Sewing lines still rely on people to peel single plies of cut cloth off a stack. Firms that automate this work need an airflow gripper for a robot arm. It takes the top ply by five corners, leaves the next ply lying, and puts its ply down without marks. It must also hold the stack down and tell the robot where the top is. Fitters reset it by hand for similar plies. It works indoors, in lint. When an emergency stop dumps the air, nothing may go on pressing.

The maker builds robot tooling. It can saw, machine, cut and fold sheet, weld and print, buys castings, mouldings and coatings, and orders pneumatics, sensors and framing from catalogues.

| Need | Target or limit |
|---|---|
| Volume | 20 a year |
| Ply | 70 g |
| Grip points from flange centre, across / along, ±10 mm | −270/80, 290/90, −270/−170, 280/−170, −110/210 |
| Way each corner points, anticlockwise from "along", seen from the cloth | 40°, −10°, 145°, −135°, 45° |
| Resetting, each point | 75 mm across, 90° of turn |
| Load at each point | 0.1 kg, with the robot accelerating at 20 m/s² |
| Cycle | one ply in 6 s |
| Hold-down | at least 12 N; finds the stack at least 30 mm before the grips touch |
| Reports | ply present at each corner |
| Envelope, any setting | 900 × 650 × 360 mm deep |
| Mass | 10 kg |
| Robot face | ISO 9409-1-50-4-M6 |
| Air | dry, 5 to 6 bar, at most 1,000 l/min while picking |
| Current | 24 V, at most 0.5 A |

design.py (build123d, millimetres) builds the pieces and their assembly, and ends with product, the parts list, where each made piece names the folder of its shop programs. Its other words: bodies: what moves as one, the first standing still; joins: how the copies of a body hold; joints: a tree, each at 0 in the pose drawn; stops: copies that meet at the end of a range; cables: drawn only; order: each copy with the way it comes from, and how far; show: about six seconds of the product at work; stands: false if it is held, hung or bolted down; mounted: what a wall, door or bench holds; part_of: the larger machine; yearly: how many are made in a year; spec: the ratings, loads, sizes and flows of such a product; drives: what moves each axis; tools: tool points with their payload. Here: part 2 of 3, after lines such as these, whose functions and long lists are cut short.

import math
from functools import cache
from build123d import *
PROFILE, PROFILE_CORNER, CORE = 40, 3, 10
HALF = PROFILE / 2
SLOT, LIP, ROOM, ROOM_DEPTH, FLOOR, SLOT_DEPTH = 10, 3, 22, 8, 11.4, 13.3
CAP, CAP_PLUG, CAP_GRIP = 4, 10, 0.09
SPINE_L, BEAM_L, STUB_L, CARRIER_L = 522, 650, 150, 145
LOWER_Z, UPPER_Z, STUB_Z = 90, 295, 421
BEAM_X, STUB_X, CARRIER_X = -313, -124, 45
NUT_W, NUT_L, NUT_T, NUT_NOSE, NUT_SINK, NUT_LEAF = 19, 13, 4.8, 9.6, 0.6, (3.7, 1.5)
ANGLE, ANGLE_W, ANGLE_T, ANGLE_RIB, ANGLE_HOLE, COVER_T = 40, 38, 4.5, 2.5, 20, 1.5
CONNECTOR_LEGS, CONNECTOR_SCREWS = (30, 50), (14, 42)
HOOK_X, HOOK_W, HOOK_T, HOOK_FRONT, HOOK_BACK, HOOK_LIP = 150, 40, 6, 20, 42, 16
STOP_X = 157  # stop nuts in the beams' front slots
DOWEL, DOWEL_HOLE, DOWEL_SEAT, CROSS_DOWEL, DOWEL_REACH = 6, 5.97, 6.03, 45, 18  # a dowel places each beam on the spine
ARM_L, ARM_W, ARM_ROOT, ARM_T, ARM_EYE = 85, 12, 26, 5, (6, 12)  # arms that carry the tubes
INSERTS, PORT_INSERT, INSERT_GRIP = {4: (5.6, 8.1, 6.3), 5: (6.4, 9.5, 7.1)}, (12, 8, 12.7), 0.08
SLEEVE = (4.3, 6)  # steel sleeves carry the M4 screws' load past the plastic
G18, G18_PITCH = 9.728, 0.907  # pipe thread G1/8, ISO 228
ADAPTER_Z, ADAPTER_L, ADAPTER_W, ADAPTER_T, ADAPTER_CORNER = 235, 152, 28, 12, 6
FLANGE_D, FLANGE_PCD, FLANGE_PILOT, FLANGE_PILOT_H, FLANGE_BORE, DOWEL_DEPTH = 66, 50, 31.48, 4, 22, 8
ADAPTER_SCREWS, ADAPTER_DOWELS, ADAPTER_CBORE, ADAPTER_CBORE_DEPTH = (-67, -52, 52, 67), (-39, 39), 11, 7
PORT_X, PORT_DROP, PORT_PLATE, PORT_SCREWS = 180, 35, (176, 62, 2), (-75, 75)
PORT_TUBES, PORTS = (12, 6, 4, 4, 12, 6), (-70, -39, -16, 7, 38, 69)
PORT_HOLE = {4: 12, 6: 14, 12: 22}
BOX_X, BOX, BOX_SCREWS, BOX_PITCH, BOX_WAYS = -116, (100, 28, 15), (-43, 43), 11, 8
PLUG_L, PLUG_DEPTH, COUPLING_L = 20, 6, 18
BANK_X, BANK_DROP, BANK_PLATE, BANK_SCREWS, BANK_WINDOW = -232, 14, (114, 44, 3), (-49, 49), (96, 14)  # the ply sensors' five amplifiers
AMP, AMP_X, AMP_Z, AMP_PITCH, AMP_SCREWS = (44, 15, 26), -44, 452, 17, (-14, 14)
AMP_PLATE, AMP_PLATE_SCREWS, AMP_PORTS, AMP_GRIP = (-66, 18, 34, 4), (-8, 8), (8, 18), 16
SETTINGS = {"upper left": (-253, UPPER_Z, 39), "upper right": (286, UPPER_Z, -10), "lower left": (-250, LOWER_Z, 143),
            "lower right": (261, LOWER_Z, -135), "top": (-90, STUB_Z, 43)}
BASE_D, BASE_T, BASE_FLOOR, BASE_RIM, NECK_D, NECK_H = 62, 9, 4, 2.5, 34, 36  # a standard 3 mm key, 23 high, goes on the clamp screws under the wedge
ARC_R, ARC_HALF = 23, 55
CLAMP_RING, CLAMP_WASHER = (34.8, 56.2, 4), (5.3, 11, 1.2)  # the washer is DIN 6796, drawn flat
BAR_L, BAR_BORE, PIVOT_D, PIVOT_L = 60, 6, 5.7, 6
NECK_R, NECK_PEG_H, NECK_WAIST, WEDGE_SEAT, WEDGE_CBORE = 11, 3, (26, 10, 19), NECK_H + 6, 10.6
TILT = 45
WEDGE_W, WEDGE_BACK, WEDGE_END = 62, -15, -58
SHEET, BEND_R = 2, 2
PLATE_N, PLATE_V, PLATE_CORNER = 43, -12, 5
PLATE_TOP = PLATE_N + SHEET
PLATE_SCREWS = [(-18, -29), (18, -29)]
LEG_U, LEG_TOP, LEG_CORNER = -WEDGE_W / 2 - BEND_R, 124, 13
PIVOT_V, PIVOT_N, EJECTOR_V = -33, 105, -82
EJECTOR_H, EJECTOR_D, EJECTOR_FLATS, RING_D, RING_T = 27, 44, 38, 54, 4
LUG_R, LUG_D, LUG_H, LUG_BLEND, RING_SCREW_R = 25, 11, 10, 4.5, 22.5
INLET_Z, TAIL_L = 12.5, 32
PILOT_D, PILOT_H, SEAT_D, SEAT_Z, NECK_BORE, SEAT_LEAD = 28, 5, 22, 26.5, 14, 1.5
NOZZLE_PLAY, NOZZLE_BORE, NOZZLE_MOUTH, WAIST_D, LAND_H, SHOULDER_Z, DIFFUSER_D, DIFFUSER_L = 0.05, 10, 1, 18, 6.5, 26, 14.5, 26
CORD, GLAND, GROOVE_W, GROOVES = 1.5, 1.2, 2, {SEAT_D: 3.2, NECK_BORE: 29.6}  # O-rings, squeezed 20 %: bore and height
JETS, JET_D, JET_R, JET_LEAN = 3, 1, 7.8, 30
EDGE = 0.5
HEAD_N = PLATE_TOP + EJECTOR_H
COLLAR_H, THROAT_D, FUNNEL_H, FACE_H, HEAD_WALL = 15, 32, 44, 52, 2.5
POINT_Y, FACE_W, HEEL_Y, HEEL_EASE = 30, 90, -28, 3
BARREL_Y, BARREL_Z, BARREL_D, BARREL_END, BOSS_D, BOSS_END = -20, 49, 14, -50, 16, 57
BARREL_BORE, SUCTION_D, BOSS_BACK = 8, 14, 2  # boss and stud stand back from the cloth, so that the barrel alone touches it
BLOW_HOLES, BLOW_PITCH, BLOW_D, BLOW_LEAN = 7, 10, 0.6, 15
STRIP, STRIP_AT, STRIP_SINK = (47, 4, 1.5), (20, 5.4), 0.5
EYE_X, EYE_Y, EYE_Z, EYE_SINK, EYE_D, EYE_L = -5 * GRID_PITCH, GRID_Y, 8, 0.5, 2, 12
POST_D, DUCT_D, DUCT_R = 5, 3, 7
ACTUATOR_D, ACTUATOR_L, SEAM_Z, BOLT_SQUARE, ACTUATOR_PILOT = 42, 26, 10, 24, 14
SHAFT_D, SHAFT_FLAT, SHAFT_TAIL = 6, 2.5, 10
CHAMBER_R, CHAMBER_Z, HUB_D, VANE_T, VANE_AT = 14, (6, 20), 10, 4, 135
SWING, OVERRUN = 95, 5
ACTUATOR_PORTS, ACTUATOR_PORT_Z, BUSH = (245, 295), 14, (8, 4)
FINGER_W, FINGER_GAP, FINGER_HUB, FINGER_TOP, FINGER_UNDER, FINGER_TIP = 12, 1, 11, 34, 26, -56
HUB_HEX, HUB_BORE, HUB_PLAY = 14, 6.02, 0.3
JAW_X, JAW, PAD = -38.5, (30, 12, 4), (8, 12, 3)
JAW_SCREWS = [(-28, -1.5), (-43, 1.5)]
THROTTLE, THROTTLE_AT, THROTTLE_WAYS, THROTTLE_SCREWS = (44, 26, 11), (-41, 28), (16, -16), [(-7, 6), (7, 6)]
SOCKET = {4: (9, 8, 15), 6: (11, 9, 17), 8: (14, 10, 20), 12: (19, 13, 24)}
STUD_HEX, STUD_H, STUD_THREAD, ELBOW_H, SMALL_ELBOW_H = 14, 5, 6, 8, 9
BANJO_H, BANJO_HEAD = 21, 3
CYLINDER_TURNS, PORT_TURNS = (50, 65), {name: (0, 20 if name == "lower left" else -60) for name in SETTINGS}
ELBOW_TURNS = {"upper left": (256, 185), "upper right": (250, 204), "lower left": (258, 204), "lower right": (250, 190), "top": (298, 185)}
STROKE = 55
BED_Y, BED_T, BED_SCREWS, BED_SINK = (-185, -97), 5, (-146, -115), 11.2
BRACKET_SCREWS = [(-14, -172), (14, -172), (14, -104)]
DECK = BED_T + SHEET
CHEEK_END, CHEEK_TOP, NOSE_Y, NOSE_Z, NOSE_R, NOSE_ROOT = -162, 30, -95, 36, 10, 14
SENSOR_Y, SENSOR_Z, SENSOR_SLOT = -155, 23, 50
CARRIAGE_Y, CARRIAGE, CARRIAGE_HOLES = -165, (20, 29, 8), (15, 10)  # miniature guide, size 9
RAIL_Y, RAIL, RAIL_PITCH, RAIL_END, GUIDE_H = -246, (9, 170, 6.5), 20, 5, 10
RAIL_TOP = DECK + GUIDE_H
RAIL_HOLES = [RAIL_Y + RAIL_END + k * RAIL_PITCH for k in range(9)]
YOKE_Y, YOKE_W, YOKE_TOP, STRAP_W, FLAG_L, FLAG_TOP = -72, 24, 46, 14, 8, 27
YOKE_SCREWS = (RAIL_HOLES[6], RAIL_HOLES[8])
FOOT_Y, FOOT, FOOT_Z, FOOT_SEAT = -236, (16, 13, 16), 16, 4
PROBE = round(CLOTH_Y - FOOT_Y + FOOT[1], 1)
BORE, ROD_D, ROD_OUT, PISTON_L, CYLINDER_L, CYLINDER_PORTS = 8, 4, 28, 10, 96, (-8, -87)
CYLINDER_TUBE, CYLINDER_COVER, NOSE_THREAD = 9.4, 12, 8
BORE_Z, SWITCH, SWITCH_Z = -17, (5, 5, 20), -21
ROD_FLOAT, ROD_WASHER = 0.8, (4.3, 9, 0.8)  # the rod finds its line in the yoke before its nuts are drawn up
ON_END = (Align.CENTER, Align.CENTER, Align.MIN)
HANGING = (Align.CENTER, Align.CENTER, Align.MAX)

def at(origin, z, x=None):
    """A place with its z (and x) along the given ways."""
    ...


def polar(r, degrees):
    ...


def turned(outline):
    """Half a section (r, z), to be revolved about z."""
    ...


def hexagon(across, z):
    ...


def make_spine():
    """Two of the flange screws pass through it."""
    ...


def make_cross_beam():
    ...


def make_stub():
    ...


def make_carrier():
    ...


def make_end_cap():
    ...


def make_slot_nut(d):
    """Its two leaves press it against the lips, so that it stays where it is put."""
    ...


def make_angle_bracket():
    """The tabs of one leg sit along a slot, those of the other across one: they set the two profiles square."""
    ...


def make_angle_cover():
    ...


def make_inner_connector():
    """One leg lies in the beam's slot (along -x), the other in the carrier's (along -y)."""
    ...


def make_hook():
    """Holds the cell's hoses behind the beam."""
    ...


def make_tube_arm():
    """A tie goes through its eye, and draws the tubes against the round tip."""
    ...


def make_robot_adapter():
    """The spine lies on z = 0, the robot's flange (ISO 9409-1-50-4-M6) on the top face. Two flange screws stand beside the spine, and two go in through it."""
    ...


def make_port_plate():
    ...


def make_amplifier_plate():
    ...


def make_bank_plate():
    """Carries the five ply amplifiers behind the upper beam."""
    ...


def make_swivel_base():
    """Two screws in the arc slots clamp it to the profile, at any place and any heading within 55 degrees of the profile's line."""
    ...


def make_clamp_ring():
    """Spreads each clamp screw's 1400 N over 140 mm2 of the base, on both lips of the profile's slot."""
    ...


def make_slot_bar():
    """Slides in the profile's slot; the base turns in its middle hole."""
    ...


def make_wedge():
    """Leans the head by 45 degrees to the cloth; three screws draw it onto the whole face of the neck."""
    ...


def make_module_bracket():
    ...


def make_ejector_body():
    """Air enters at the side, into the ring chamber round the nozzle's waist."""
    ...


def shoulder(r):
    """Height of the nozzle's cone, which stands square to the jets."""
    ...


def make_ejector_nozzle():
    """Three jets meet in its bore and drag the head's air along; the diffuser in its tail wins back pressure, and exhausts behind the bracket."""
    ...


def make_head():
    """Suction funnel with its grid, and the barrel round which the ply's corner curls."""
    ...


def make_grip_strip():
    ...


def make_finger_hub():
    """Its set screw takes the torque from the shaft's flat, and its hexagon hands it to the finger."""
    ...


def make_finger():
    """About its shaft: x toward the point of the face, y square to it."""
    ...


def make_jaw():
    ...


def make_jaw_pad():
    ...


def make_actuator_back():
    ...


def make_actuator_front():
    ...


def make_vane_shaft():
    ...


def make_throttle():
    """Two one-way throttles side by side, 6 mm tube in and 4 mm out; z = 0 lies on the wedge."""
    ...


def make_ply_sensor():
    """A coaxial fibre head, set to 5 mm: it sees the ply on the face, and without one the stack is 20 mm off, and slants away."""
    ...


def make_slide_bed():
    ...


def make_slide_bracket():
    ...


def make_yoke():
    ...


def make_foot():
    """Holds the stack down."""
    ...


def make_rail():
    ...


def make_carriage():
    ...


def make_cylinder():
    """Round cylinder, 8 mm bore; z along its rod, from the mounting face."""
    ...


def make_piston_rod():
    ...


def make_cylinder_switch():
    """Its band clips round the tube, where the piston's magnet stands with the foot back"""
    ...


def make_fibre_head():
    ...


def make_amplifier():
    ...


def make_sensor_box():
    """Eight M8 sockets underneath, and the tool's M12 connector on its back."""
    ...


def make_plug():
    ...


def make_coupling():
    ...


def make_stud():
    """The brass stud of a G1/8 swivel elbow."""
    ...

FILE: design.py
def socket(d, length):
    """Half section of a push-in socket that ends at z = length, with its release ring."""
    r = SOCKET[d][0] / 2
    return turned([(0, 0), (r - 1, 0), (r - 1, length / 4), (r, length / 4 + 1), (r, length - 3), (r - 1.5, length - 3), (r - 1.5, length - 1.2), (r - 0.5, length - 1.2), (r - 0.5, length), (0, length)])


def elbow_leg(d, height):
    with BuildPart() as leg:
        revolve(socket(d, SOCKET[d][2]), Axis.Z)
    return at((0, 0, height), (1, 0, 0)) * leg.part


def make_elbow():
    body, depth, leg = SOCKET[8]
    middle = STUD_H + ELBOW_H
    with BuildPart() as elbow:
        with Locations((0, 0, STUD_H)):
            Cylinder(body / 2 - 0.5, ELBOW_H + 6.5, align=ON_END)
        fillet(elbow.edges().sort_by(Axis.Z)[-1], 3)
        add(elbow_leg(8, middle))
        Hole(4, STUD_H + 3)
        Hole(2.5, middle + 2.6)
        with Locations(at((leg, 0, middle), (1, 0, 0))):
            Hole(4.05, depth)
            Hole(2.4, leg)
    return elbow.part


def make_banjo():
    """The body of the ejector's elbow: it stands still while its bolt is driven."""
    body, depth, leg = SOCKET[8]
    middle = STUD_H + ELBOW_H
    with BuildPart() as banjo:
        Cylinder(body / 2 + 0.5, BANJO_H, align=ON_END)
        chamfer(banjo.edges().filter_by(GeomType.CIRCLE), EDGE)
        add(elbow_leg(8, middle))
        Hole(G18 / 2)
        with Locations(at((leg, 0, middle), (1, 0, 0))):
            Hole(4.05, depth)
            Hole(2.4, leg)
    return banjo.part


def make_banjo_bolt():
    """G1/8, hollow, with a socket for a straight driver."""
    r, middle, seat = G18 / 2, STUD_H + ELBOW_H, BANJO_H
    with BuildPart() as bolt:
        revolve(turned([(2.5, -STUD_THREAD), (r - EDGE, -STUD_THREAD), (r, EDGE - STUD_THREAD), (r, middle - 3.5), (r - 1.2, middle - 3.5), (r - 1.2, middle + 3.5), (r, middle + 3.5),
                        (r, seat), (6.5, seat), (6.5, seat + BANJO_HEAD - EDGE), (6.5 - EDGE, seat + BANJO_HEAD), (0, seat + BANJO_HEAD), (0, middle + 3), (2.5, middle + 3)]), Axis.Z)
        with Locations(at((0, 0, middle), (1, 0, 0))):
            Hole(2.2)
        extrude(hexagon(KEY[6], seat + BANJO_HEAD), -BANJO_HEAD, mode=Mode.SUBTRACT)
    return bolt.part


def make_small_elbow():
    """M5 to 4 mm tube."""
    body, depth, leg = SOCKET[4]
    with BuildPart() as elbow:
        extrude(hexagon(7, 0), 3)
        Cylinder(3.4, SMALL_ELBOW_H + 4, align=ON_END)
        fillet(elbow.edges().sort_by(Axis.Z)[-1], 1.5)
        Cylinder(2.5, 3.5, align=HANGING)
        add(elbow_leg(4, SMALL_ELBOW_H))
        Hole(1.1, SMALL_ELBOW_H + 1.2)
        with Locations(at((leg, 0, SMALL_ELBOW_H), (1, 0, 0))):
            Hole(2.05, depth)
            Hole(1, leg)
    return elbow.part


def make_bulkhead(d):
    """Its collar bears on z = 0, its nut on the plate's other side."""
    with BuildPart() as union:
        extrude(hexagon(PORT_HOLE[d] + 2, 0), 4)
        Cylinder(SOCKET[d][0] / 2, SOCKET[d][1], align=ON_END)
        Cylinder(PORT_HOLE[d] / 2, 16, align=HANGING)
        with Locations((0, 0, SOCKET[d][1]), at((0, 0, -16), (0, 0, -1))):
            Hole(d / 2 + 0.05, SOCKET[d][1])
        Hole(d / 2 - 1)
    return union.part


def make_branch(d, ways, feed):
    """One socket for the feed toward -z, and two or four toward +z."""
    body, depth, leg = SOCKET[d]
    with BuildPart() as one:
        revolve(socket(d, leg), Axis.Z)
    with BuildPart() as branch:
        with BuildSketch():
            RectangleRounded(2 * body - 1, body * ways / 2 - 1, body / 2 - 0.6)
        extrude(amount=3, both=True)
        revolve(Rot(180, 0, 0) * socket(feed, SOCKET[feed][2]), Axis.Z)
        with Locations(*outlets(d, ways)):
            add(one.part)
        with Locations(*[(x, y, leg) for x, y in outlets(d, ways)]):
            Hole(d / 2 + 0.05, depth)
            Hole(d / 2 - 1, leg)
        with Locations(at((0, 0, -SOCKET[feed][2]), (0, 0, -1))):
            Hole(feed / 2 + 0.05, SOCKET[feed][1])
            Hole(feed / 2 - 1, SOCKET[feed][2])
        Box(body + 1, body * (ways / 2 - 1) + d - 2.5, 3, mode=Mode.SUBTRACT)
    return branch.part


def outlets(d, ways):
    half = SOCKET[d][0] / 2 + 0.2
    return [(-half, 0), (half, 0)] if ways == 2 else [(-half, -half), (half, -half), (half, half), (-half, half)]


def make_tie(bore):
    with BuildPart() as tie:
        Cylinder(bore / 2 + 1, 2.5)
        with Locations((bore / 2 + 2, 0)):
            Box(3.5, 4.5, 4.5)
        Hole(bore / 2)
    return tie.part


# ================================================================ standard parts
KEY = {3: 2.5, 4: 3, 5: 4, 6: 5}
SMALL_KEY = {3: 2, 4: 2.5, 5: 3, 6: 4}


def screw(d, length, head, key, depth):
    with BuildPart() as part:
        revolve(turned([(0, -length), (d / 2 - 0.4, -length), (d / 2, 0.4 - length), *head, (0, head[-1][1])]), Axis.Z)
        extrude(hexagon(key, head[-1][1]), -depth, mode=Mode.SUBTRACT)
    return part.part


def make_cap_screw(d, length):
    r = {3: 5.5, 4: 7, 5: 8.5, 6: 10}[d] / 2
    return screw(d, length, [(d / 2, 0), (r, 0), (r, 0.9 * d), (0.9 * r, d)], KEY[d], 0.55 * d)


def make_button_screw(d, length):
    r, height = {3: 5.7, 4: 7.6, 5: 9.5}[d] / 2, 0.55 * d
    with BuildPart() as part:
        with BuildSketch(Plane.XZ):
            with BuildLine():
                Polyline((0.45 * r, height), (0, height), (0, -length), (d / 2 - 0.4, -length), (d / 2, 0.4 - length), (d / 2, 0), (r, 0), (r, 0.15 * height))
                RadiusArc((r, 0.15 * height), (0.45 * r, height), -1.2 * r)
            make_face()
        revolve(axis=Axis.Z)
        extrude(hexagon(SMALL_KEY[d], height), -0.6 * height, mode=Mode.SUBTRACT)
    return part.part


def make_countersunk_screw(d, length):
    return screw(d, length, [(d / 2, -0.62 * d), (1.12 * d, 0)], SMALL_KEY[d], 0.45 * d)


def make_set_screw(d, length):
    return screw(d, length, [(d / 2, 0)], d / 2, 0.6 * d)


def make_ring(bore, outside, height, align=ON_END):
    with BuildPart() as ring:
        Cylinder(outside / 2, height, align=align)
        Hole(bore / 2)
    return ring.part


def make_insert(d, hole, length):
    return make_ring(d, hole + INSERT_GRIP, length, HANGING)


def make_nut(d, across, height):
    with BuildPart() as nut:
        extrude(hexagon(across, 0), height)
        revolve(turned([(d / 2, 0), (across / 2, 0), (0.6 * across, 0.05 * across), (0.6 * across, height - 0.05 * across), (across / 2, height), (d / 2, height)]), Axis.Z, mode=Mode.INTERSECT)
    return nut.part


def make_o_ring(bore, cord):
    with BuildPart() as ring:
        Torus((bore + cord) / 2, cord / 2)
    return ring.part


def make_dowel(d, length):
    with BuildPart() as dowel:
        Cylinder(d / 2, length, align=ON_END)
        chamfer(dowel.edges().filter_by(GeomType.CIRCLE), 0.6)
    return dowel.part


# ================================================================ places
X, Y, Z = Vector(1, 0, 0), Vector(0, 1, 0), Vector(0, 0, 1)
FLIP = Rot(180, 0, 0)

ANGLE_SEATS = [at((ANGLE_HOLE, ANGLE_T, 0), Y, X), at((ANGLE_T, ANGLE_HOLE, 0), X, Y)]
ANGLE_SLOTS = [at((ANGLE_HOLE, 0, 0), Y, X), at((0, ANGLE_HOLE, 0), X, Z)]  # x along the slot
COVER_SEAT = at(((ANGLE + ANGLE_T) / 2, (ANGLE + ANGLE_T) / 2, 0), (1, 1, 0), Z)
ANGLES = [*[at((s * HALF, 0, z), s * Z, s * X) for z in (LOWER_Z, UPPER_Z) for s in (-1, 1)],
          *[at((0, 0, STUB_Z + s * HALF), s * X, s * Z) for s in (1, -1)]]
CONNECTOR_SEATS = [at((-CONNECTOR_SCREWS[0], 0, 0), -Y), at((0, -CONNECTOR_SCREWS[1], 0), -X)]
CONNECTORS = [at((CARRIER_X - s * HALF, -PROFILE, UPPER_Z), s * Z, s * X) for s in (1, -1)]
HOOKS = [at((x, -HALF, z + s * HALF), s * Z, s * X) for z, s in ((UPPER_Z, 1), (LOWER_Z, -1)) for x in (-HOOK_X, HOOK_X)]
CAPS = [at((0, HALF, CAP), -Z, X), at((0, HALF, CAP + SPINE_L), Z, X),
        *[at((x + end * length, -HALF, z), (2 * end - 1) * X, Y) for x, z, length in ((BEAM_X, LOWER_Z, BEAM_L), (BEAM_X, UPPER_Z, BEAM_L), (STUB_X, STUB_Z, STUB_L)) for end in (0, 1)]]
ADAPTER = at((0, PROFILE, ADAPTER_Z), Y, Z)
FLANGE_HOLES, FLANGE_DOWEL = [polar(FLANGE_PCD / 2, a) for a in (0, 90, 180, 270)], polar(FLANGE_PCD / 2, 45)
CROSSINGS = (LOWER_Z, UPPER_Z, STUB_Z)
# Drilled from behind: diameter, depth, heights
SPINE_HOLES = [(ADAPTER_CBORE, PROFILE, [ADAPTER_Z + s * FLANGE_PCD / 2 for s in (-1, 1)]), (DOWEL_HOLE, PROFILE, CROSSINGS), (DOWEL_SEAT, HALF, [ADAPTER_Z + z for z in ADAPTER_DOWELS])]
STOPS = [at((x, -PROFILE, z), -Y, X) for z in (UPPER_Z, LOWER_Z) for x in (-STOP_X, STOP_X)]
ARM_TIP = at((0, -ARM_L, ARM_T / 2), X, -Y)
ARMS = [*[at((x, -HALF, UPPER_Z - HALF), -Z, -X) for x in (-115, 130)], at((110, -HALF, LOWER_Z + HALF), Z, X), at((-110, 0, LOWER_Z), Y, X)]
PORT_SEAT = at((PORT_X, 0, UPPER_Z), Y, -X)
BULKHEADS = [PORT_SEAT * Pos(x, -PORT_DROP) * FLIP for x in PORTS]
BOX_SEAT = at((BOX_X, 0, UPPER_Z), Y, -X)
BOX_SOCKETS = [at(((k - (BOX_WAYS - 1) / 2) * BOX_PITCH, -BOX[1] / 2, BOX[2] / 2), -Y) for k in range(BOX_WAYS)]
AMP_SEAT = at((0, PROFILE + AMP_PLATE[3], AMP_Z), -Y, X)
AMPS = [AMP_SEAT * Pos(AMP_X, y, AMP_PLATE[3]) for y in (AMP_PITCH / 2, -AMP_PITCH / 2)]
AMP_SOCKETS, AMP_LEAD = [at((-AMP[0] / 2 - 8, 2.5, z), -X) for z in AMP_PORTS], at((-AMP[0] / 2, -4.5, 4), -X)
BANK_SEAT = at((BANK_X, 0, UPPER_Z), Y, -X)
BANK = [Pos((k - 2) * AMP_PITCH, -BANK_DROP, BANK_PLATE[2]) * Rot(0, 0, 90) for k in range(len(SETTINGS))]
BANK_HOLES = [tuple((place * Pos(x, 0)).position)[:2] for place in BANK for x in AMP_SCREWS]
AMPS += [BANK_SEAT * place for place in BANK]
AMP_HOLES = [(AMP_X + x, y) for y in (AMP_PITCH / 2, -AMP_PITCH / 2) for x in AMP_SCREWS]

TILTED = Rot(-TILT, 0, 0)
STATIONS = [at((x, -PROFILE, z), -Y, X) for x, z, _ in SETTINGS.values()]
BASES = [station * Rot(0, 0, heading) for station, (_, _, heading) in zip(STATIONS, SETTINGS.values())]
MODULES = [base * TILTED for base in BASES]
CLAMPS = [station * Pos(x, 0, BASE_FLOOR + CLAMP_RING[2]) for station in STATIONS for x in (-ARC_R, ARC_R)]
NECK_SCREWS, NECK_PEGS = [polar(NECK_R, a) for a in (90, 210, 330)], [polar(NECK_R, a) for a in (30, 150)]
EJECTORS = [module * Pos(0, EJECTOR_V, PLATE_TOP) for module in MODULES]
HEADS = [module * Pos(0, EJECTOR_V, HEAD_N) for module in MODULES]
ACTUATORS = [module * at((LEG_U, PIVOT_V, PIVOT_N), X, Y) for module in MODULES]
FINGERS = [actuator * Pos(0, 0, ACTUATOR_L + FINGER_GAP + FINGER_W / 2) for actuator in ACTUATORS]
THROTTLE_SEAT = at((WEDGE_W / 2, *THROTTLE_AT), X, Y)
THROTTLE_INLETS, THROTTLE_OUTLETS = ([at((x, s * THROTTLE[1] / 2, THROTTLE[2] / 2), s * Y) for x in THROTTLE_WAYS] for s in (-1, 1))
THROTTLES = [module * THROTTLE_SEAT for module in MODULES]
LUGS = [polar(LUG_R, a) for a in (45, 135, 225, 315)]
RING_SCREWS = [polar(RING_SCREW_R, a) for a in (90, 180, 270)]  # none over the inlet
INLET = at((EJECTOR_FLATS / 2, 0, INLET_Z), X, Y)
BARREL_ROOT = at((FACE_W / 2 + 1, BARREL_Y, BARREL_Z), X, Y)
BARREL_MOUTH = at((BOSS_END, BARREL_Y, BARREL_Z), X, Y) * Pos(*polar(BOSS_BACK, -TILT))
JET_SEATS = [Rot(0, 0, (k + 0.5) * 360 / JETS) * Pos(JET_R, 0, shoulder(JET_R)) * Rot(0, JET_LEAN, 0) for k in range(JETS)]
JET_DEPTH = (JET_R - NOZZLE_BORE / 2 + JET_D / 2) / math.sin(math.radians(JET_LEAN))
BLOW_SEAT = Pos(0, BARREL_Y, BARREL_Z) * Rot(-BLOW_LEAN, 0, 0)
EYE, DUCT_WAY = Pos(EYE_X, EYE_Y, FACE_H - EYE_SINK), Vector(EYE_X, EYE_Y).normalized()
DUCT_MOUTH, DUCT_CORNER = at(DUCT_WAY * RING_D / 2 + Z * EYE_Z, DUCT_WAY, Z), Vector(EYE_X, EYE_Y, EYE_Z)
DUCT = [at(DUCT_CORNER + DUCT_WAY * DUCT_R, -DUCT_WAY), at(DUCT_CORNER + (DUCT_WAY + Z) * DUCT_R * (1 - math.cos(math.radians(45))), Z - DUCT_WAY),
        Pos(DUCT_CORNER + Z * DUCT_R), EYE * Pos(0, 0, -EYE_L)]
STRIP_SEATS = [Pos(s * STRIP_AT[0], STRIP_AT[1], FACE_H - STRIP_SINK) * Rot(0, 0, -45 * s) for s in (1, -1)]
BOLTS = [(x * BOLT_SQUARE / 2, y * BOLT_SQUARE / 2) for x in (-1, 1) for y in (-1, 1)]
PORT_SEATS = [at((*polar(ACTUATOR_D / 2 - 0.5, a), ACTUATOR_PORT_Z), (*polar(1, a), 0), Z) for a in ACTUATOR_PORTS]
BUSH_SEATS = (-SHEET + 1, ACTUATOR_L - BUSH[1])
SEAL_SEATS = (CHAMBER_Z[0] - 1.5, CHAMBER_Z[1] + 1)
HUB_SEAT, HUB_TURN = at((0, HUB_HEX / 2, 0), Y), Rot(0, 0, -90)
JAW_SEAT = at((JAW_X, FINGER_UNDER - JAW[2], 0), Y, X)
JAW_SEATS = [at((x, FINGER_TOP, u), Y) for x, u in JAW_SCREWS]
STUDS = [head * BARREL_MOUTH for head in HEADS]
ELBOWS = [stud * Rot(0, 0, turns[0]) for stud, turns in zip(STUDS, ELBOW_TURNS.values())]
BANJOS = [ejector * INLET * Rot(0, 0, turns[1]) for ejector, turns in zip(EJECTORS, ELBOW_TURNS.values())]
SMALL_ELBOWS = [actuator * port * Rot(0, 0, turn) for actuator, turns in zip(ACTUATORS, PORT_TURNS.values()) for port, turn in zip(PORT_SEATS, turns)]

SLIDE = Pos(CARRIER_X, 0, UPPER_Z + HALF)
CARRIAGE_SCREWS = [(x * CARRIAGE_HOLES[0] / 2, CARRIAGE_Y + y * CARRIAGE_HOLES[1] / 2) for x in (-1, 1) for y in (-1, 1)]
CYLINDER = SLIDE * at((0, NOSE_Y, NOSE_Z), Y, X)
CYLINDER_SEATS = [at((9, 0, z), X, Y) for z in CYLINDER_PORTS]
CYLINDER_ELBOWS = [CYLINDER * seat * Rot(0, 0, turn) for seat, turn in zip(CYLINDER_SEATS, CYLINDER_TURNS)]
FIBRE_HEADS = [SLIDE * at((-HALF, y, SENSOR_Z), -X, Y) for y in (SENSOR_Y, SENSOR_Y + PROBE)]  # foot out; barrels on the stack

# Slot nuts lie with their x along the slot
ANGLE_NUTS = [angle * slot for angle in ANGLES for slot in ANGLE_SLOTS]
SPINE_SCREWS = [ADAPTER * Pos(x, 0) for x in ADAPTER_SCREWS]
PLAIN_NUTS = [*HOOKS, *[PORT_SEAT * Pos(x, 0) for x in PORT_SCREWS], *[BOX_SEAT * Pos(x, 0) for x in BOX_SCREWS],
              *[at((0, PROFILE, AMP_Z + z), Y, Z) for z in AMP_PLATE_SCREWS], *[SLIDE * Pos(0, y) * Rot(0, 0, 90) for y in BED_SCREWS],
              *[BANK_SEAT * Pos(x, 0) for x in BANK_SCREWS], *ARMS, *STOPS]

# Push-in branches hang in the bundle: tube, outlets, place, and the way that the outlets point
BRANCHES = {
    "suction": (8, 4, (244, -78, 241), (-1, -9, -3)),
    "left suction": (8, 2, (-163, -57, 171), (-1, -10, 0)),
    "blow": (8, 4, (20, -68, 162), (2, -8, 5)),
    "left blow": (8, 2, (-179, -86, 157), (3, -9, 4)),
    "close": (6, 2, (158, -125, 245), (9, -1, -3)),
    "top close": (6, 2, (75, -115, 217), (10, -1, -1)),
    "right close": (6, 2, (130, -152, 120), (10, 0, 3)),
    "left close": (6, 2, (-99, -56, 170), (-10, 2, 2)),
    "open": (6, 2, (40, -48, 261), (-10, -3, 0)),
    "top open": (6, 2, (62, -125, 206), (9, -3, -3)),
    "right open": (6, 2, (159, -133, 165), (10, 1, -2)),
    "left open": (6, 2, (-75, -43, 191), (-1, -6, 8)),
}
hung = lambda place, toward: at(place, toward, Vector(toward).cross(Z).cross(Vector(toward)))
BRANCH_PLACES = {name: hung(place, toward) for name, (_, _, place, toward) in BRANCHES.items()}
COUPLING = hung((-215, -116, 165), (2, -4, -9))  # in the lower left sensor's fibre
BRANCH_KINDS = {"Four-way branch": (8, 4), "Large Y": (8, 2), "Small Y": (6, 2)}
FEEDS = {(8, 4): 12, (8, 2): 8, (6, 2): 6}
# Ties round the tubes: bore, place, the way that the tubes run, how its head is turned, and the module that it goes with
TIES = [
    (8, (-64, -76, 364), (5, 3, 19), -30, "top"),
    (8, (-285, -173, 147), (-17, -8, -7), 40, "lower left"),
    (8, (196, -179, 72), (4, -4, -19), 125, "lower right"),
    (8, (-155, -164, 259), (-1, -4, 20), 100, "upper left"),
    (14, (25, -96, 123), (-17, 9, 5), -25, None),
    (14, (89, -137, 190), (-18, 3, 7), 175, None),
    (14, (-52, -94, 298), (-7, 7, 17), 160, None),
    (14, (-252, -63, 227), (-13, -3, -15), 105, None),
    (14, (-217, -45, 145), (20, 1, 0), 125, None),
    (14.6, (175, -143, 183), (-20, -1, 0), 80, None),
    (14.6, (-8, -116, 246), (-15, 3, 13), 125, None),
    (16, (-244, -143, 178), (-5, -10, -17), 130, None),
    (16, (-168, -130, 182), (-1, -13, 15), -90, None),
    (16, (288, -137, 192), (14, -4, -14), -15, None),
    (16, (214, -160, 140), (-15, -2, -13), 75, "lower right"),
    (16, (281, -146, 223), (19, -6, 3), -60, None),
    (18, (219, -153, 210), (-10, -5, -17), -135, None),
]
ARM_TIES = [(14, 35), (18, -15), (16, 0), (14, -45)]  # through the arms' eyes: bore, and swing about the tip
TIE_KINDS = {"Single tie": 8, "Small tie": 14, "Triple tie": 14.6, "Tie": 16, "Large tie": 18}


def ties(kind):
    """Each with the arm or the module that carries it."""
    rows = [(bore, arm * ARM_TIP * Rot(0, 0, swing) * Pos((bore - ARM_T) / 2, 0), f"Tube arm-{n + 1}") for n, (arm, (bore, swing)) in enumerate(zip(ARMS, ARM_TIES))]
    rows += [(bore, hung(place, along) * Rot(0, 0, turn), module) for bore, place, along, turn, module in TIES]
    return [row[1:] for row in rows if row[0] == TIE_KINDS[kind]]


def branches(kind):
    return [BRANCH_PLACES[name] for name, row in BRANCHES.items() if row[:2] == BRANCH_KINDS[kind]]


if __name__ == "__main__":
    beam, cap, angle, cover, connector, hook = make_cross_beam(), make_end_cap(), make_angle_bracket(), make_angle_cover(), make_inner_connector(), make_hook()
    base, wedge, bracket, ejector, nozzle, head = make_swivel_base(), make_wedge(), make_module_bracket(), make_ejector_body(), make_ejector_nozzle(), make_head()
    strip, finger, jaw, pad, throttle, ply_sensor = make_grip_strip(), make_finger(), make_jaw(), make_jaw_pad(), make_throttle(), make_ply_sensor()
    back, front, vane, stud, elbow, small_elbow = make_actuator_back(), make_actuator_front(), make_vane_shaft(), make_stud(), make_elbow(), make_small_elbow()
    amplifier, fibre_head, plug, slot_bar = make_amplifier(), make_fibre_head(), make_plug(), make_slot_bar()
    bush, shaft_seal, nozzle_seal = make_ring(SHAFT_D + 0.04, *BUSH), make_o_ring(SHAFT_D - 0.2, 1.2), make_o_ring(SEAT_D - 2 * CORD, CORD)
    nut5, nut6, washer, thin_nut = make_slot_nut(5), make_slot_nut(6), make_ring(5.3, 10, 1), make_nut(4, 7, 2)
    insert3, insert4, insert5, port_insert = make_ring(3, 4, 5, HANGING), make_insert(4, *INSERTS[4][:2]), make_insert(5, *INSERTS[5][:2]), make_insert(G18, *PORT_INSERT[:2])
    neck_seal, hub, rod_washer, arm = make_o_ring(NECK_BORE - 2.5, CORD), make_finger_hub(), make_ring(*ROD_WASHER), make_tube_arm()
    clamp_ring, clamp_washer, banjo, banjo_bolt = make_clamp_ring(), make_ring(*CLAMP_WASHER), make_banjo(), make_banjo_bolt()
    jaw_sleeve, dowel = make_ring(*SLEEVE, FINGER_TOP - FINGER_UNDER, HANGING), cache(make_dowel)
    bulkhead, bulkhead_nut = {d: make_bulkhead(d) for d in PORT_HOLE}, {d: make_nut(hole, hole + 3, 4) for d, hole in PORT_HOLE.items()}
    branch_piece, tie = cache(make_branch), cache(make_tie)
    cap_screw, button_screw, set_screw, countersunk = cache(make_cap_screw), cache(make_button_screw), cache(make_set_screw), make_countersunk_screw(5, 14)
    assembly = Compound(children=[
        Pos(0, HALF, CAP) * make_spine(),  # Spine-1
        *[at((BEAM_X, -HALF, z), X, Y) * beam for z in (LOWER_Z, UPPER_Z)],  # Cross beam
        at((STUB_X, -HALF, STUB_Z), X, Y) * make_stub(),  # Stub-1
        at((CARRIER_X, -PROFILE, UPPER_Z), -Y, X) * make_carrier(),  # Carrier-1
        *[at((0, -DOWEL_REACH, z), Y) * dowel(DOWEL, CROSS_DOWEL) for z in CROSSINGS],  # Beam dowel
        *[place * cap for place in CAPS],  # End cap
        *[place * angle for place in ANGLES],  # Angle bracket
        *[place * COVER_SEAT * cover for place in ANGLES[4:]],  # Angle cover
        *[place * seat * cap_screw(6, 14) for place in ANGLES for seat in ANGLE_SEATS],  # Angle screw
        *[place * nut6 for place in ANGLE_NUTS + SPINE_SCREWS],  # Slot nut M6
        *[place * nut5 for place in PLAIN_NUTS],  # Slot nut M5
        *[place * slot_bar for place in STATIONS],  # Slot bar
        *[place * connector for place in CONNECTORS],  # Inner connector
        *[place * seat * Pos(0, 0, 12 - SLOT_DEPTH) * set_screw(6, 12) for place in CONNECTORS for seat in CONNECTOR_SEATS],  # Connector screw
        *[place * hook for place in HOOKS],  # Hook
        *[place * Pos(0, 0, HOOK_T) * washer for place in HOOKS],  # Hook washer
        *[place * Pos(0, 0, HOOK_T + 1) * cap_screw(5, 16) for place in HOOKS],  # Hook screw
        *[place * Pos(0, 0, 12 - SLOT_DEPTH) * set_screw(5, 12) for place in STOPS],  # Stop screw
        *[place * arm for place in ARMS],  # Tube arm
        *[place * Pos(0, 0, ARM_T) * washer for place in ARMS],  # Arm washer
        *[place * Pos(0, 0, ARM_T + 1) * button_screw(5, 16) for place in ARMS],  # Arm screw
        ADAPTER * make_robot_adapter(),  # Robot adapter-1
        ADAPTER * Pos(*FLANGE_DOWEL, ADAPTER_T - DOWEL_DEPTH) * dowel(DOWEL, 14),  # Dowel-1
        *[ADAPTER * Pos(x, 0, -DOWEL_REACH) * dowel(DOWEL, 28) for x in ADAPTER_DOWELS],  # Adapter dowel
        *[place * Pos(0, 0, ADAPTER_T - ADAPTER_CBORE_DEPTH) * cap_screw(6, 14) for place in SPINE_SCREWS],  # Adapter screw
        *[ADAPTER * Pos(x, y, ADAPTER_CBORE_DEPTH) * FLIP * cap_screw(6, 12) for x, y in FLANGE_HOLES],  # Flange screw
        PORT_SEAT * make_port_plate(),  # Port plate-1
        *[PORT_SEAT * Pos(x, 0, PORT_PLATE[2]) * cap_screw(5, 12) for x in PORT_SCREWS],  # Plate screw
        *[place * bulkhead[4] for place, d in zip(BULKHEADS, PORT_TUBES) if d == 4],  # Bulkhead 4
        *[place * bulkhead[6] for place, d in zip(BULKHEADS, PORT_TUBES) if d == 6],  # Bulkhead 6
        *[place * bulkhead[12] for place, d in zip(BULKHEADS, PORT_TUBES) if d == 12],  # Bulkhead 12
        *[place * FLIP * Pos(0, 0, PORT_PLATE[2]) * bulkhead_nut[4] for place, d in zip(BULKHEADS, PORT_TUBES) if d == 4],  # Bulkhead nut 4
        *[place * FLIP * Pos(0, 0, PORT_PLATE[2]) * bulkhead_nut[6] for place, d in zip(BULKHEADS, PORT_TUBES) if d == 6],  # Bulkhead nut 6
        *[place * FLIP * Pos(0, 0, PORT_PLATE[2]) * bulkhead_nut[12] for place, d in zip(BULKHEADS, PORT_TUBES) if d == 12],  # Bulkhead nut 12
        BOX_SEAT * make_sensor_box(),  # Sensor box-1
        *[BOX_SEAT * Pos(x, 0, 8) * cap_screw(5, 16) for x in BOX_SCREWS],  # Box screw
        *[BOX_SEAT * place * plug for place in BOX_SOCKETS],  # Sensor plug
        AMP_SEAT * make_amplifier_plate(),  # Amplifier plate-1
        *[AMP_SEAT * Pos(0, y) * FLIP * cap_screw(5, 12) for y in AMP_PLATE_SCREWS],  # Plate screw
        BANK_SEAT * make_bank_plate(),  # Bank plate-1
        *[BANK_SEAT * Pos(x, 0, BANK_PLATE[2]) * cap_screw(5, 12) for x in BANK_SCREWS],  # Plate screw
        *[place * amplifier for place in AMPS],  # Amplifier
        *[place * Pos(x, 0, AMP_GRIP) * cap_screw(3, 20) for place in AMPS for x in AMP_SCREWS],  # Amplifier screw
        *[place * base for place in BASES],  # Swivel base
        *[place * Pos(0, 0, BASE_FLOOR) * clamp_ring for place in STATIONS],  # Clamp ring
        *[place * clamp_washer for place in CLAMPS],  # Clamp washer
        *[place * Pos(0, 0, CLAMP_WASHER[2]) * button_screw(5, 20) for place in CLAMPS],  # Clamp screw
        *[place * Pos(x, y, NECK_H) * insert5 for place in BASES for x, y in NECK_SCREWS],  # Base insert
        *[place * wedge for place in BASES],  # Wedge
        *[place * Pos(x, y, WEDGE_SEAT) * washer for place in BASES for x, y in NECK_SCREWS],  # Wedge washer
        *[place * Pos(x, y, WEDGE_SEAT + 1) * button_screw(5, 16) for place in BASES for x, y in NECK_SCREWS],  # Wedge screw
        *[place * Pos(u, v, PLATE_N) * insert4 for place in MODULES for u, v in PLATE_SCREWS],  # Wedge insert
        *[place * Pos(*p) * insert3 for place in THROTTLES for p in THROTTLE_SCREWS],  # Throttle insert
        *[place * throttle for place in THROTTLES],  # Throttle
        *[place * Pos(*p, THROTTLE[2]) * cap_screw(3, 16) for place in THROTTLES for p in THROTTLE_SCREWS],  # Throttle screw
        *[place * bracket for place in MODULES],  # Module bracket
        *[place * Pos(u, v, PLATE_TOP) * button_screw(4, 10) for place in MODULES for u, v in PLATE_SCREWS],  # Bracket screw
        *[place * ejector for place in EJECTORS],  # Ejector body
        *[place * Pos(x, y, -SHEET) * FLIP * button_screw(4, 12) for place in EJECTORS for x, y in LUGS],  # Ejector screw
        *[place * nozzle for place in EJECTORS],  # Ejector nozzle
        *[place * Pos(0, 0, GROOVES[SEAT_D]) * nozzle_seal for place in EJECTORS],  # Nozzle seal
        *[place * Pos(0, 0, GROOVES[NECK_BORE]) * neck_seal for place in EJECTORS],  # Neck seal
        *[place * head for place in HEADS],  # Head
        *[place * Pos(x, y) * FLIP * insert3 for place in HEADS for x, y in RING_SCREWS],  # Head insert

        *[place * Pos(x, y, -RING_T) * FLIP * cap_screw(3, 20) for place in HEADS for x, y in RING_SCREWS],  # Head screw
        *[place * BARREL_MOUTH * port_insert for place in HEADS],  # Barrel insert
        *[place * EYE * ply_sensor for place in HEADS],  # Ply sensor
        *[place * seat * strip for place in HEADS for seat in STRIP_SEATS],  # Grip strip
        *[place * stud for place in STUDS],  # Elbow stud
        *[place * elbow for place in ELBOWS],  # Elbow
        *[place * banjo for place in BANJOS],  # Banjo
        *[place * banjo_bolt for place in BANJOS],  # Banjo bolt
        *[place * back for place in ACTUATORS],  # Actuator back
        *[place * front for place in ACTUATORS],  # Actuator front
        *[place * vane for place in ACTUATORS],  # Vane shaft
        *[place * Pos(0, 0, z) * bush for place in ACTUATORS for z in BUSH_SEATS],  # Actuator bush
        *[place * Pos(0, 0, z) * shaft_seal for place in ACTUATORS for z in SEAL_SEATS],  # Actuator seal
        *[place * Pos(x, y, -SHEET) * FLIP * button_screw(3, 8) for place in ACTUATORS for x, y in BOLTS],  # Actuator screw
        *[place * small_elbow for place in SMALL_ELBOWS + CYLINDER_ELBOWS],  # Small elbow
        *[place * finger for place in FINGERS],  # Finger
        *[place * HUB_TURN * hub for place in FINGERS],  # Finger hub
        *[place * at((SHAFT_FLAT + 8, 0, 0), X) * set_screw(4, 8) for place in FINGERS],  # Hub screw
        *[place * JAW_SEAT * jaw for place in FINGERS],  # Jaw
        *[place * JAW_SEAT * Pos((PAD[0] - JAW[0]) / 2, 0, -PAD[2]) * pad for place in FINGERS],  # Jaw pad
        *[place * seat * jaw_sleeve for place in FINGERS for seat in JAW_SEATS],  # Jaw sleeve
        *[place * seat * button_screw(4, 12) for place in FINGERS for seat in JAW_SEATS],  # Jaw screw
        SLIDE * make_slide_bed(),  # Slide bed-1
        *[SLIDE * Pos(0, y, BED_T) * countersunk for y in BED_SCREWS],  # Bed screw
        SLIDE * make_slide_bracket(),  # Slide bracket-1
        *[SLIDE * Pos(x, y, DECK) * cap_screw(4, 6) for x, y in BRACKET_SCREWS],  # Deck screw
        SLIDE * make_carriage(),  # Carriage-1
        *[SLIDE * Pos(x, y, BED_T) * FLIP * button_screw(3, 5) for x, y in CARRIAGE_SCREWS],  # Carriage screw
        SLIDE * make_rail(),  # Rail-1
        SLIDE * make_yoke(),  # Yoke-1
        *[SLIDE * Pos(0, y, RAIL_TOP + SHEET) * button_screw(4, 8) for y in YOKE_SCREWS],  # Yoke screw
        SLIDE * make_foot(),  # Foot-1
        SLIDE * Pos(0, RAIL_HOLES[0], RAIL_TOP) * make_ring(*SLEEVE, FOOT_SEAT),  # Foot sleeve-1
        SLIDE * Pos(0, RAIL_HOLES[0], RAIL_TOP + FOOT_SEAT) * button_screw(4, 10),  # Foot screw-1
        CYLINDER * make_cylinder(),  # Cylinder-1
        CYLINDER * make_cylinder_switch(),  # Cylinder switch-1
        CYLINDER * make_piston_rod(),  # Piston rod-1
        CYLINDER * Pos(0, 0, BORE_Z - STROKE - PISTON_L + 3.7) * make_o_ring(BORE - 2.2, 1.2),  # Piston seal-1
        CYLINDER * Pos(0, 0, SHEET) * make_nut(NOSE_THREAD, 13, 4),  # Nose nut-1
        *[CYLINDER * Pos(0, 0, YOKE_Y - NOSE_Y + z) * rod_washer for z in (-ROD_WASHER[2], SHEET)],  # Rod washer
        *[CYLINDER * Pos(0, 0, YOKE_Y - NOSE_Y + z) * thin_nut for z in (-ROD_WASHER[2] - 2, SHEET + ROD_WASHER[2])],  # Rod nut
        *[place * fibre_head for place in FIBRE_HEADS],  # Fibre head
        *[place * Pos(0, 0, -SHEET - 2) * thin_nut for place in FIBRE_HEADS],  # Fibre nut
        COUPLING * make_coupling(),  # Lead coupling-1
        *[place * branch_piece(8, 4, FEEDS[8, 4]) for place in branches("Four-way branch")],  # Four-way branch
        *[place * branch_piece(8, 2, FEEDS[8, 2]) for place in branches("Large Y")],  # Large Y
        *[place * branch_piece(6, 2, FEEDS[6, 2]) for place in branches("Small Y")],  # Small Y
        *[place * tie(TIE_KINDS["Single tie"]) for place, _ in ties("Single tie")],  # Single tie
        *[place * tie(TIE_KINDS["Small tie"]) for place, _ in ties("Small tie")],  # Small tie
        *[place * tie(TIE_KINDS["Triple tie"]) for place, _ in ties("Triple tie")],  # Triple tie
        *[place * tie(TIE_KINDS["Tie"]) for place, _ in ties("Tie")],  # Tie
        *[place * tie(TIE_KINDS["Large tie"]) for place, _ in ties("Large tie")],  # Large tie
    ])


# ================================================================ product
def copies(name, *numbers):
    return [f"{name}-{n}" for n in numbers]


def share(k, **counts):
    """Module k's copies of the named pieces, so many of each."""
    return [f"{name.replace('_', ' ')}-{k * count + n + 1}" for name, count in counts.items() for n in range(count)]


def put(names, way, travel, **more):
    return {"put": names, "from": [round(v, 6) for v in way], "travel": travel, **more}


def way(place, local=Z):
    return (place * Pos(local)).position - place.position


def point(place, *local):
    return (place * Pos(*local)).position


def thread(d, pitch, place, depth, male=False):
    return {"male": male, "d": d, "pitch": pitch, "from": list(place.position), "to": list(point(place, 0, 0, -depth))}


def made(folder, material, finish, **more):
    return {"folder": folder, "material": material, "finish": finish, **more}


def bought(name, finish, material, grams, *threads):
    return {"bought": name, "finish": finish, "material": material, "grams": grams, **({"threads": list(threads)} if threads else {})}


EXTRUDED, ALUMINIUM, STAINLESS, STEEL, BRASS, NYLON = "aluminium 6063-T6", "aluminium 6061-T6", "stainless steel 304", "mild steel S235", "brass C360", "PA6"
BLACK, BLUE = "#17191c plastic", "#0d5cab plastic"
ACTUATOR = "vane rotary actuator, size 20, single vane, 100 deg, through shaft, 2 to 7 bar"
AIR_CYLINDER = f"round air cylinder, 8 mm bore, {STROKE} mm stroke, double acting, magnetic piston, 1.5 to 7 bar"
GUIDE, SWIVEL = "miniature ball guide, size 9, 170 mm rail tapped M4", "push-in swivel elbow G1/8, 8 mm tube"
BANJO = "push-in banjo elbow G1/8, 8 mm tube, with sealed hexagon-socket bolt"
ORIGIN = Location()

pieces = {
    "Spine": made("spine", EXTRUDED, "aluminium"),
    "Cross beam": made("cross_beam", EXTRUDED, "aluminium"),
    "Stub": made("stub", EXTRUDED, "aluminium"),
    "Carrier": made("carrier", EXTRUDED, "aluminium"),
    "Hook": made("hook", "PA12", BLUE),
    "Robot adapter": made("robot_adapter", ALUMINIUM, "aluminium"),
    "Port plate": made("port_plate", "aluminium 5052-H32", "aluminium"),
    "Amplifier plate": made("amplifier_plate", "aluminium 5052-H32", "aluminium"),
    "Bank plate": made("bank_plate", "aluminium 5052-H32", "aluminium"),
    "Tube arm": made("tube_arm", "PA12", "#a9b0aa plastic"),
    "Clamp ring": made("clamp_ring", ALUMINIUM, "#17191c anodised aluminium"),
    "Slot bar": made("slot_bar", ALUMINIUM, "aluminium"),
    "Swivel base": made("swivel_base", "PA12", BLACK),
    "Wedge": made("wedge", "PA12", BLACK),
    "Module bracket": made("module_bracket", STAINLESS, "stainless steel"),
    "Ejector body": made("ejector_body", ALUMINIUM, "aluminium"),
    "Ejector nozzle": made("ejector_nozzle", ALUMINIUM, "aluminium"),
    "Head": made("head", "PA12", "#1d2226 plastic"),
    "Grip strip": made("grip_strip", "rubber EPDM", "#ecece8 plastic"),
    "Finger": made("finger", "PA12", "#2e2e2d plastic"),
    "Finger hub": made("finger_hub", "stainless steel 303", "stainless steel", threads=[thread(4, 0.7, HUB_SEAT, (HUB_HEX - SHAFT_D) / 2)]),
    "Jaw": made("jaw", STAINLESS, "stainless steel"),
    "Jaw pad": made("jaw_pad", "rubber EPDM", "black rubber"),
    "Slide bed": made("slide_bed", ALUMINIUM, "#0d5cab anodised aluminium"),
    "Slide bracket": made("slide_bracket", STAINLESS, "stainless steel"),
    "Yoke": made("yoke", STAINLESS, "stainless steel"),
    "Foot": made("foot", "PA12", BLACK),
    "End cap": bought("end cap for 40 x 40 profile", BLACK, NYLON, 6),
    "Angle bracket": bought("die-cast angle bracket 40 x 40 with slot tabs", "aluminium", "aluminium A380", 38),
    "Angle cover": bought("cover cap for angle bracket 40 x 40", "#a9b0aa plastic", NYLON, 3),
    "Slot nut M6": bought("self-holding T-slot nut, slot 10, M6", "zinc steel", STEEL, 9, thread(6, 1, Pos(0, 0, -NUT_SINK), LIP + NUT_T - NUT_SINK)),
    "Slot nut M5": bought("self-holding T-slot nut, slot 10, M5", "zinc steel", STEEL, 9, thread(5, 0.8, Pos(0, 0, -NUT_SINK), LIP + NUT_T - NUT_SINK)),
    "Inner connector": bought("inner corner connector, slot 10", "zinc steel", "zinc", 55, *[thread(6, 1, seat * Pos(0, 0, -NUT_SINK), LIP + NUT_T - NUT_SINK) for seat in CONNECTOR_SEATS]),
    "Actuator back": bought(ACTUATOR, "aluminium", ALUMINIUM, 34, *[thread(3, 0.5, Pos(x, y) * FLIP, SEAM_Z - 2) for x, y in BOLTS]),
    "Actuator front": bought(ACTUATOR, "aluminium", ALUMINIUM, 52, *[thread(5, 0.8, seat, 5) for seat in PORT_SEATS]),
    "Vane shaft": bought(ACTUATOR, "stainless steel", STAINLESS, 18),
    "Actuator bush": bought(ACTUATOR, "bronze", "phosphor bronze", 0.8),
    "Actuator seal": bought(ACTUATOR, "black rubber", "rubber NBR", 0.1),
    "Cylinder": bought(AIR_CYLINDER, "aluminium", ALUMINIUM, 24, thread(NOSE_THREAD, 1, Pos(0, 0, 8), 8, True), *[thread(5, 0.8, seat, 4.5) for seat in CYLINDER_SEATS]),
    "Piston rod": bought(AIR_CYLINDER, "stainless steel", STAINLESS, 11, thread(ROD_D, 0.7, Pos(0, 0, ROD_OUT), 15, True)),
    "Piston seal": bought(AIR_CYLINDER, "black rubber", "rubber NBR", 0.1),
    "Carriage": bought(GUIDE, "stainless steel", "stainless steel 420", 16, *[thread(3, 0.5, Pos(x, y, DECK) * FLIP, 4) for x, y in CARRIAGE_SCREWS]),
    "Rail": bought(GUIDE, "stainless steel", "stainless steel 420", 65, *[thread(4, 0.7, Pos(0, y, RAIL_TOP), RAIL[2]) for y in RAIL_HOLES]),
    "Throttle": bought("twin one-way throttle valve, 6 to 4 mm tube", "white plastic", "PBT-GF30", 16),
    "Elbow stud": bought(SWIVEL, "nickel", BRASS, 9, thread(G18, G18_PITCH, ORIGIN, STUD_THREAD, True)),
    "Elbow": bought(SWIVEL, BLACK, "PBT-GF30", 5),
    "Small elbow": bought("push-in elbow M5, 4 mm tube", BLACK, "PBT-GF30", 4, thread(5, 0.8, ORIGIN, 3.5, True)),
    "Banjo": bought(BANJO, BLACK, "PBT-GF30", 5),
    "Banjo bolt": bought(BANJO, "nickel", BRASS, 11, thread(G18, G18_PITCH, ORIGIN, STUD_THREAD, True)),
    **{name: bought(f"knurled heat-set brass insert {size} x {length}, {knurl} over the knurl, for a hole of {hole}", "brass", BRASS, grams, thread(d, pitch, ORIGIN, length))
       for name, size, d, pitch, (hole, length, knurl), grams in (("Barrel insert", "G1/8", G18, G18_PITCH, PORT_INSERT, 3), ("Base insert", "M5", 5, 0.8, INSERTS[5], 1.4), ("Wedge insert", "M4", 4, 0.7, INSERTS[4], 1))},
    "Clamp washer": bought("conical spring washer DIN 6796, size 5", "zinc steel", "spring steel", 0.7),
    "Jaw sleeve": bought("spacer sleeve 4.3 x 6 x 8", "stainless steel", STAINLESS, 0.9),
    "Foot sleeve": bought("spacer sleeve 4.3 x 6 x 4", "stainless steel", STAINLESS, 0.4),
    **{f"Bulkhead {d}": bought(f"push-in bulkhead union M{hole} x 1, {d} mm tube", BLACK, "PBT-GF30", d, thread(hole, 1, ORIGIN, 16, True)) for d, hole in PORT_HOLE.items()},
    **{f"Bulkhead nut {d}": bought(f"bulkhead nut M{hole} x 1", "nickel", BRASS, d / 2, thread(hole, 1, Pos(0, 0, 4), 4)) for d, hole in PORT_HOLE.items()},
    "Ply sensor": bought("coaxial reflective fibre head, 2 mm, with highly flexible duplex fibre", "stainless steel", STAINLESS, 0.3),
    "Cylinder switch": bought("clip-on magnetic cylinder switch with 3-core lead, 24 V 10 mA, PNP", BLACK, NYLON, 2),
    "Fibre head": bought("reflective fibre head M4", "nickel", BRASS, 3, thread(4, 0.7, ORIGIN, 11, True)),
    "Amplifier": bought("fibre amplifier with 3-core lead, 24 V 40 mA, PNP", BLACK, "PC", 22),
    "Sensor box": bought("M8 sensor distributor, 8 ways, supplied 24 V 0.5 A at its M12 socket", BLACK, "PBT-GF30", 60, *[thread(8, 1, seat, PLUG_DEPTH) for seat in BOX_SOCKETS]),
    "Sensor plug": bought("keyed M8 plug, 3 pins, 24 V 3 A", BLACK, "TPU", 4, thread(8, 1, ORIGIN, 5, True)),
    "Lead coupling": bought("in-line coupling for duplex fibre", "#dcdfa0 plastic", NYLON, 1),
    **{kind: bought(f"push-in branch, {FEEDS[d, ways]} mm tube to {ways} x {d} mm", BLACK, "PBT-GF30", round((FEEDS[d, ways] + d * ways) / 2)) for kind, (d, ways) in BRANCH_KINDS.items()},
    **{kind: bought(f"cable tie 2.5 mm, drawn up to {bore} mm", BLACK, NYLON, 0.2) for kind, bore in TIE_KINDS.items()},
    "Nozzle seal": {"bought": "ORING 19x1.5", "material": "rubber NBR"},
    "Neck seal": {"bought": "ORING 11.5x1.5", "material": "rubber NBR"},
    "Flange screw": {"bought": "ISO4762 M6x12", "finish": "zinc steel", "hosted": True},
    **{name: {"bought": size, **({"finish": "zinc steel"} if "screw" in name else {})} for name, size in {
        "Angle screw": "ISO4762 M6x14", "Connector screw": "ISO4026 M6x12", "Hook washer": "ISO7089 M5", "Hook screw": "ISO4762 M5x16", "Stop screw": "ISO4026 M5x12",
        "Arm washer": "ISO7089 M5", "Arm screw": "ISO7380 M5x16", "Dowel": "ISO2338 6x14", "Beam dowel": "ISO2338 6x45", "Adapter dowel": "ISO2338 6x28", "Adapter screw": "ISO4762 M6x14",
        "Plate screw": "ISO4762 M5x12", "Box screw": "ISO4762 M5x16", "Amplifier screw": "ISO4762 M3x20", "Clamp screw": "ISO7380 M5x20",
        "Wedge washer": "ISO7089 M5", "Wedge screw": "ISO7380 M5x16", "Throttle insert": "INSERT M3x5", "Throttle screw": "ISO4762 M3x16",
        "Bracket screw": "ISO7380 M4x10", "Ejector screw": "ISO7380 M4x12", "Head insert": "INSERT M3x5", "Head screw": "ISO4762 M3x20",
        "Actuator screw": "ISO7380 M3x8", "Hub screw": "ISO4026 M4x8", "Jaw screw": "ISO7380 M4x12", "Bed screw": "ISO10642 M5x14",
        "Deck screw": "ISO4762 M4x6", "Carriage screw": "ISO7380 M3x5", "Yoke screw": "ISO7380 M4x8", "Foot screw": "ISO7380 M4x10",
        "Nose nut": "ISO4035 M8x1", "Rod washer": "ISO7089 M4", "Rod nut": "ISO4035 M4", "Fibre nut": "ISO4035 M4"}.items()},
}

bodies = {"frame": ["Spine-1"],
          "hold-down": ["Rail-1", "Yoke-1", "Foot-1", "Foot sleeve-1", "Foot screw-1", "Piston rod-1", "Piston seal-1", *copies("Yoke screw", 1, 2), *copies("Rod washer", 1, 2), *copies("Rod nut", 1, 2)]}
joints = [{"name": "hold-down", "type": "slide", "on": "frame", "moves": "hold-down", "at": list(CYLINDER.position), "axis": [0, 1, 0], "range": [0, STROKE]}]
stops = [{"joint": "hold-down", "at": end, "between": ["Piston rod-1", "Cylinder-1"]} for end in (0, STROKE)]
# At 5 and 6 bar, on the ring side of the piston, which presses the foot on the stack
drives = [{"joint": "hold-down", "by": ["Cylinder-1", "Piston rod-1"], "rated": 18, "peak": 22, "speed": 300}]
tools = [{"on": "Foot-1", "at": list(point(SLIDE, 0, FOOT_Y - FOOT[1], FOOT_Z)), "payload_kg": 0}]
joins = [*[[f"End cap-{n + 1}", bar, "press"] for n, bar in enumerate(b for b in ("Spine-1", "Cross beam-1", "Cross beam-2", "Stub-1") for _ in range(2))],
         ["Angle cover-1", "Angle bracket-5", "snap"], ["Angle cover-2", "Angle bracket-6", "snap"], ["Dowel-1", "Robot adapter-1", "press"],
         *[[dowel, "Spine-1", "press"] for dowel in copies("Beam dowel", 1, 2, 3)], *[[dowel, "Robot adapter-1", "press"] for dowel in copies("Adapter dowel", 1, 2)],
         ["Cylinder switch-1", "Cylinder-1", "snap"],
         *[[f"Elbow-{n + 1}", f"Elbow stud-{n + 1}", "press"] for n in range(len(STUDS))]]

# A module slides until its slot bar meets a cap or a stop nut, inside the slot. Its two clamp screws hold both place and heading
AT_STOP = STOP_X + NUT_L / 2 + BAR_L / 2
LEFT_END, RIGHT_END = (BEAM_X + BAR_L / 2, -AT_STOP), (AT_STOP, BEAM_X + BEAM_L - BAR_L / 2)
TRACKS = {"upper left": ("Cross beam-2", LEFT_END), "upper right": ("Cross beam-2", RIGHT_END), "lower left": ("Cross beam-1", LEFT_END),
          "lower right": ("Cross beam-1", RIGHT_END), "top": ("Stub-1", (STUB_X + BAR_L / 2, STUB_X + STUB_L - BAR_L / 2))}

for k, name in enumerate(SETTINGS):
    n = k + 1
    bodies[f"{name} clamp"] = share(k, Slot_bar=1, Clamp_ring=1, Clamp_washer=2, Clamp_screw=2)
    bodies[f"{name} module"] = share(k, Swivel_base=1, Base_insert=3, Wedge=1, Wedge_washer=3, Wedge_screw=3, Wedge_insert=2, Throttle_insert=2, Throttle=1, Throttle_screw=2, Module_bracket=1,
                                     Bracket_screw=2, Ejector_body=1, Ejector_screw=4, Ejector_nozzle=1, Nozzle_seal=1, Neck_seal=1, Head=1, Head_insert=3, Head_screw=3, Barrel_insert=1,
                                     Ply_sensor=1, Grip_strip=2, Elbow_stud=1, Elbow=1, Banjo=1, Banjo_bolt=1, Actuator_back=1, Actuator_front=1, Actuator_bush=2, Actuator_seal=2,
                                     Actuator_screw=4, Small_elbow=2)
    bodies[f"{name} finger"] = share(k, Vane_shaft=1, Finger=1, Finger_hub=1, Hub_screw=1, Jaw=1, Jaw_pad=1, Jaw_sleeve=2, Jaw_screw=2)
    centre, heading = list(STATIONS[k].position), (SETTINGS[name][2] + 90) % 180 - 90
    clamp = [f"Clamp ring-{n}", f"Swivel base-{n}"]
    joints += [{"name": f"{name} place", "type": "slide", "on": "frame", "moves": f"{name} clamp", "at": centre, "axis": [1, 0, 0],
                "range": [x - SETTINGS[name][0] for x in TRACKS[name][1]], "holds_by": [f"Slot bar-{n}", TRACKS[name][0]]},
               {"name": f"{name} heading", "type": "hinge", "on": f"{name} clamp", "moves": f"{name} module", "at": centre, "axis": [0, -1, 0],
                "range": [-ARC_HALF - heading, ARC_HALF - heading], "holds_by": clamp},
               {"name": f"{name} finger", "type": "hinge", "on": f"{name} module", "moves": f"{name} finger", "at": list(FINGERS[k].position),
                "axis": list(way(FINGERS[k], -Z)), "range": [0, SWING]}]
    stops += [{"joint": f"{name} finger", "at": SWING, "between": [f"Vane shaft-{n}", f"Actuator front-{n}"]},
              {"joint": f"{name} finger", "at": 0, "between": [f"Jaw pad-{n}", f"Head-{n}"]},
              *[{"joint": f"{name} heading", "at": end - heading, "between": [f"Clamp screw-{2 * n}", f"Swivel base-{n}"]} for end in (-ARC_HALF, ARC_HALF)]]
    drives += [{"joint": f"{name} finger", "by": [f"Actuator front-{n}", f"Vane shaft-{n}"], "rated": 0.49, "peak": 0.69, "speed": 450}]
    tools += [{"on": f"Jaw pad-{n}", "at": list(point(FINGERS[k] * JAW_SEAT, (PAD[0] - JAW[0]) / 2, 0, -PAD[2])), "payload_kg": 0.1}]
    joins += [*[[insert, f"Swivel base-{n}", "press"] for insert in share(k, Base_insert=3)],
              *[[insert, f"Wedge-{n}", "press"] for insert in share(k, Wedge_insert=2, Throttle_insert=2)],
              *[[insert, f"Head-{n}", "press"] for insert in share(k, Head_insert=3, Barrel_insert=1)],
              *[[copy, f"Head-{n}", "glue"] for copy in share(k, Grip_strip=2, Ply_sensor=1)],
              [f"Finger hub-{n}", f"Finger-{n}", "glue"], [f"Jaw pad-{n}", f"Jaw-{n}", "glue"]]
    if name != "top":
        stops.append({"joint": f"{name} place", "at": math.copysign(AT_STOP, SETTINGS[name][0]) - SETTINGS[name][0], "between": [f"Slot bar-{n}", f"Slot nut M5-{18 + n}"]})
tied = {f"{kind}-{n + 1}": carrier for kind in TIE_KINDS for n, (_, carrier) in enumerate(ties(kind))}
for copy, carrier in tied.items():
    if carrier in SETTINGS:
        bodies[f"{carrier} module"].append(copy)
    elif carrier:
        joins.append([copy, carrier, "linked"])  # closed through the arm's eye
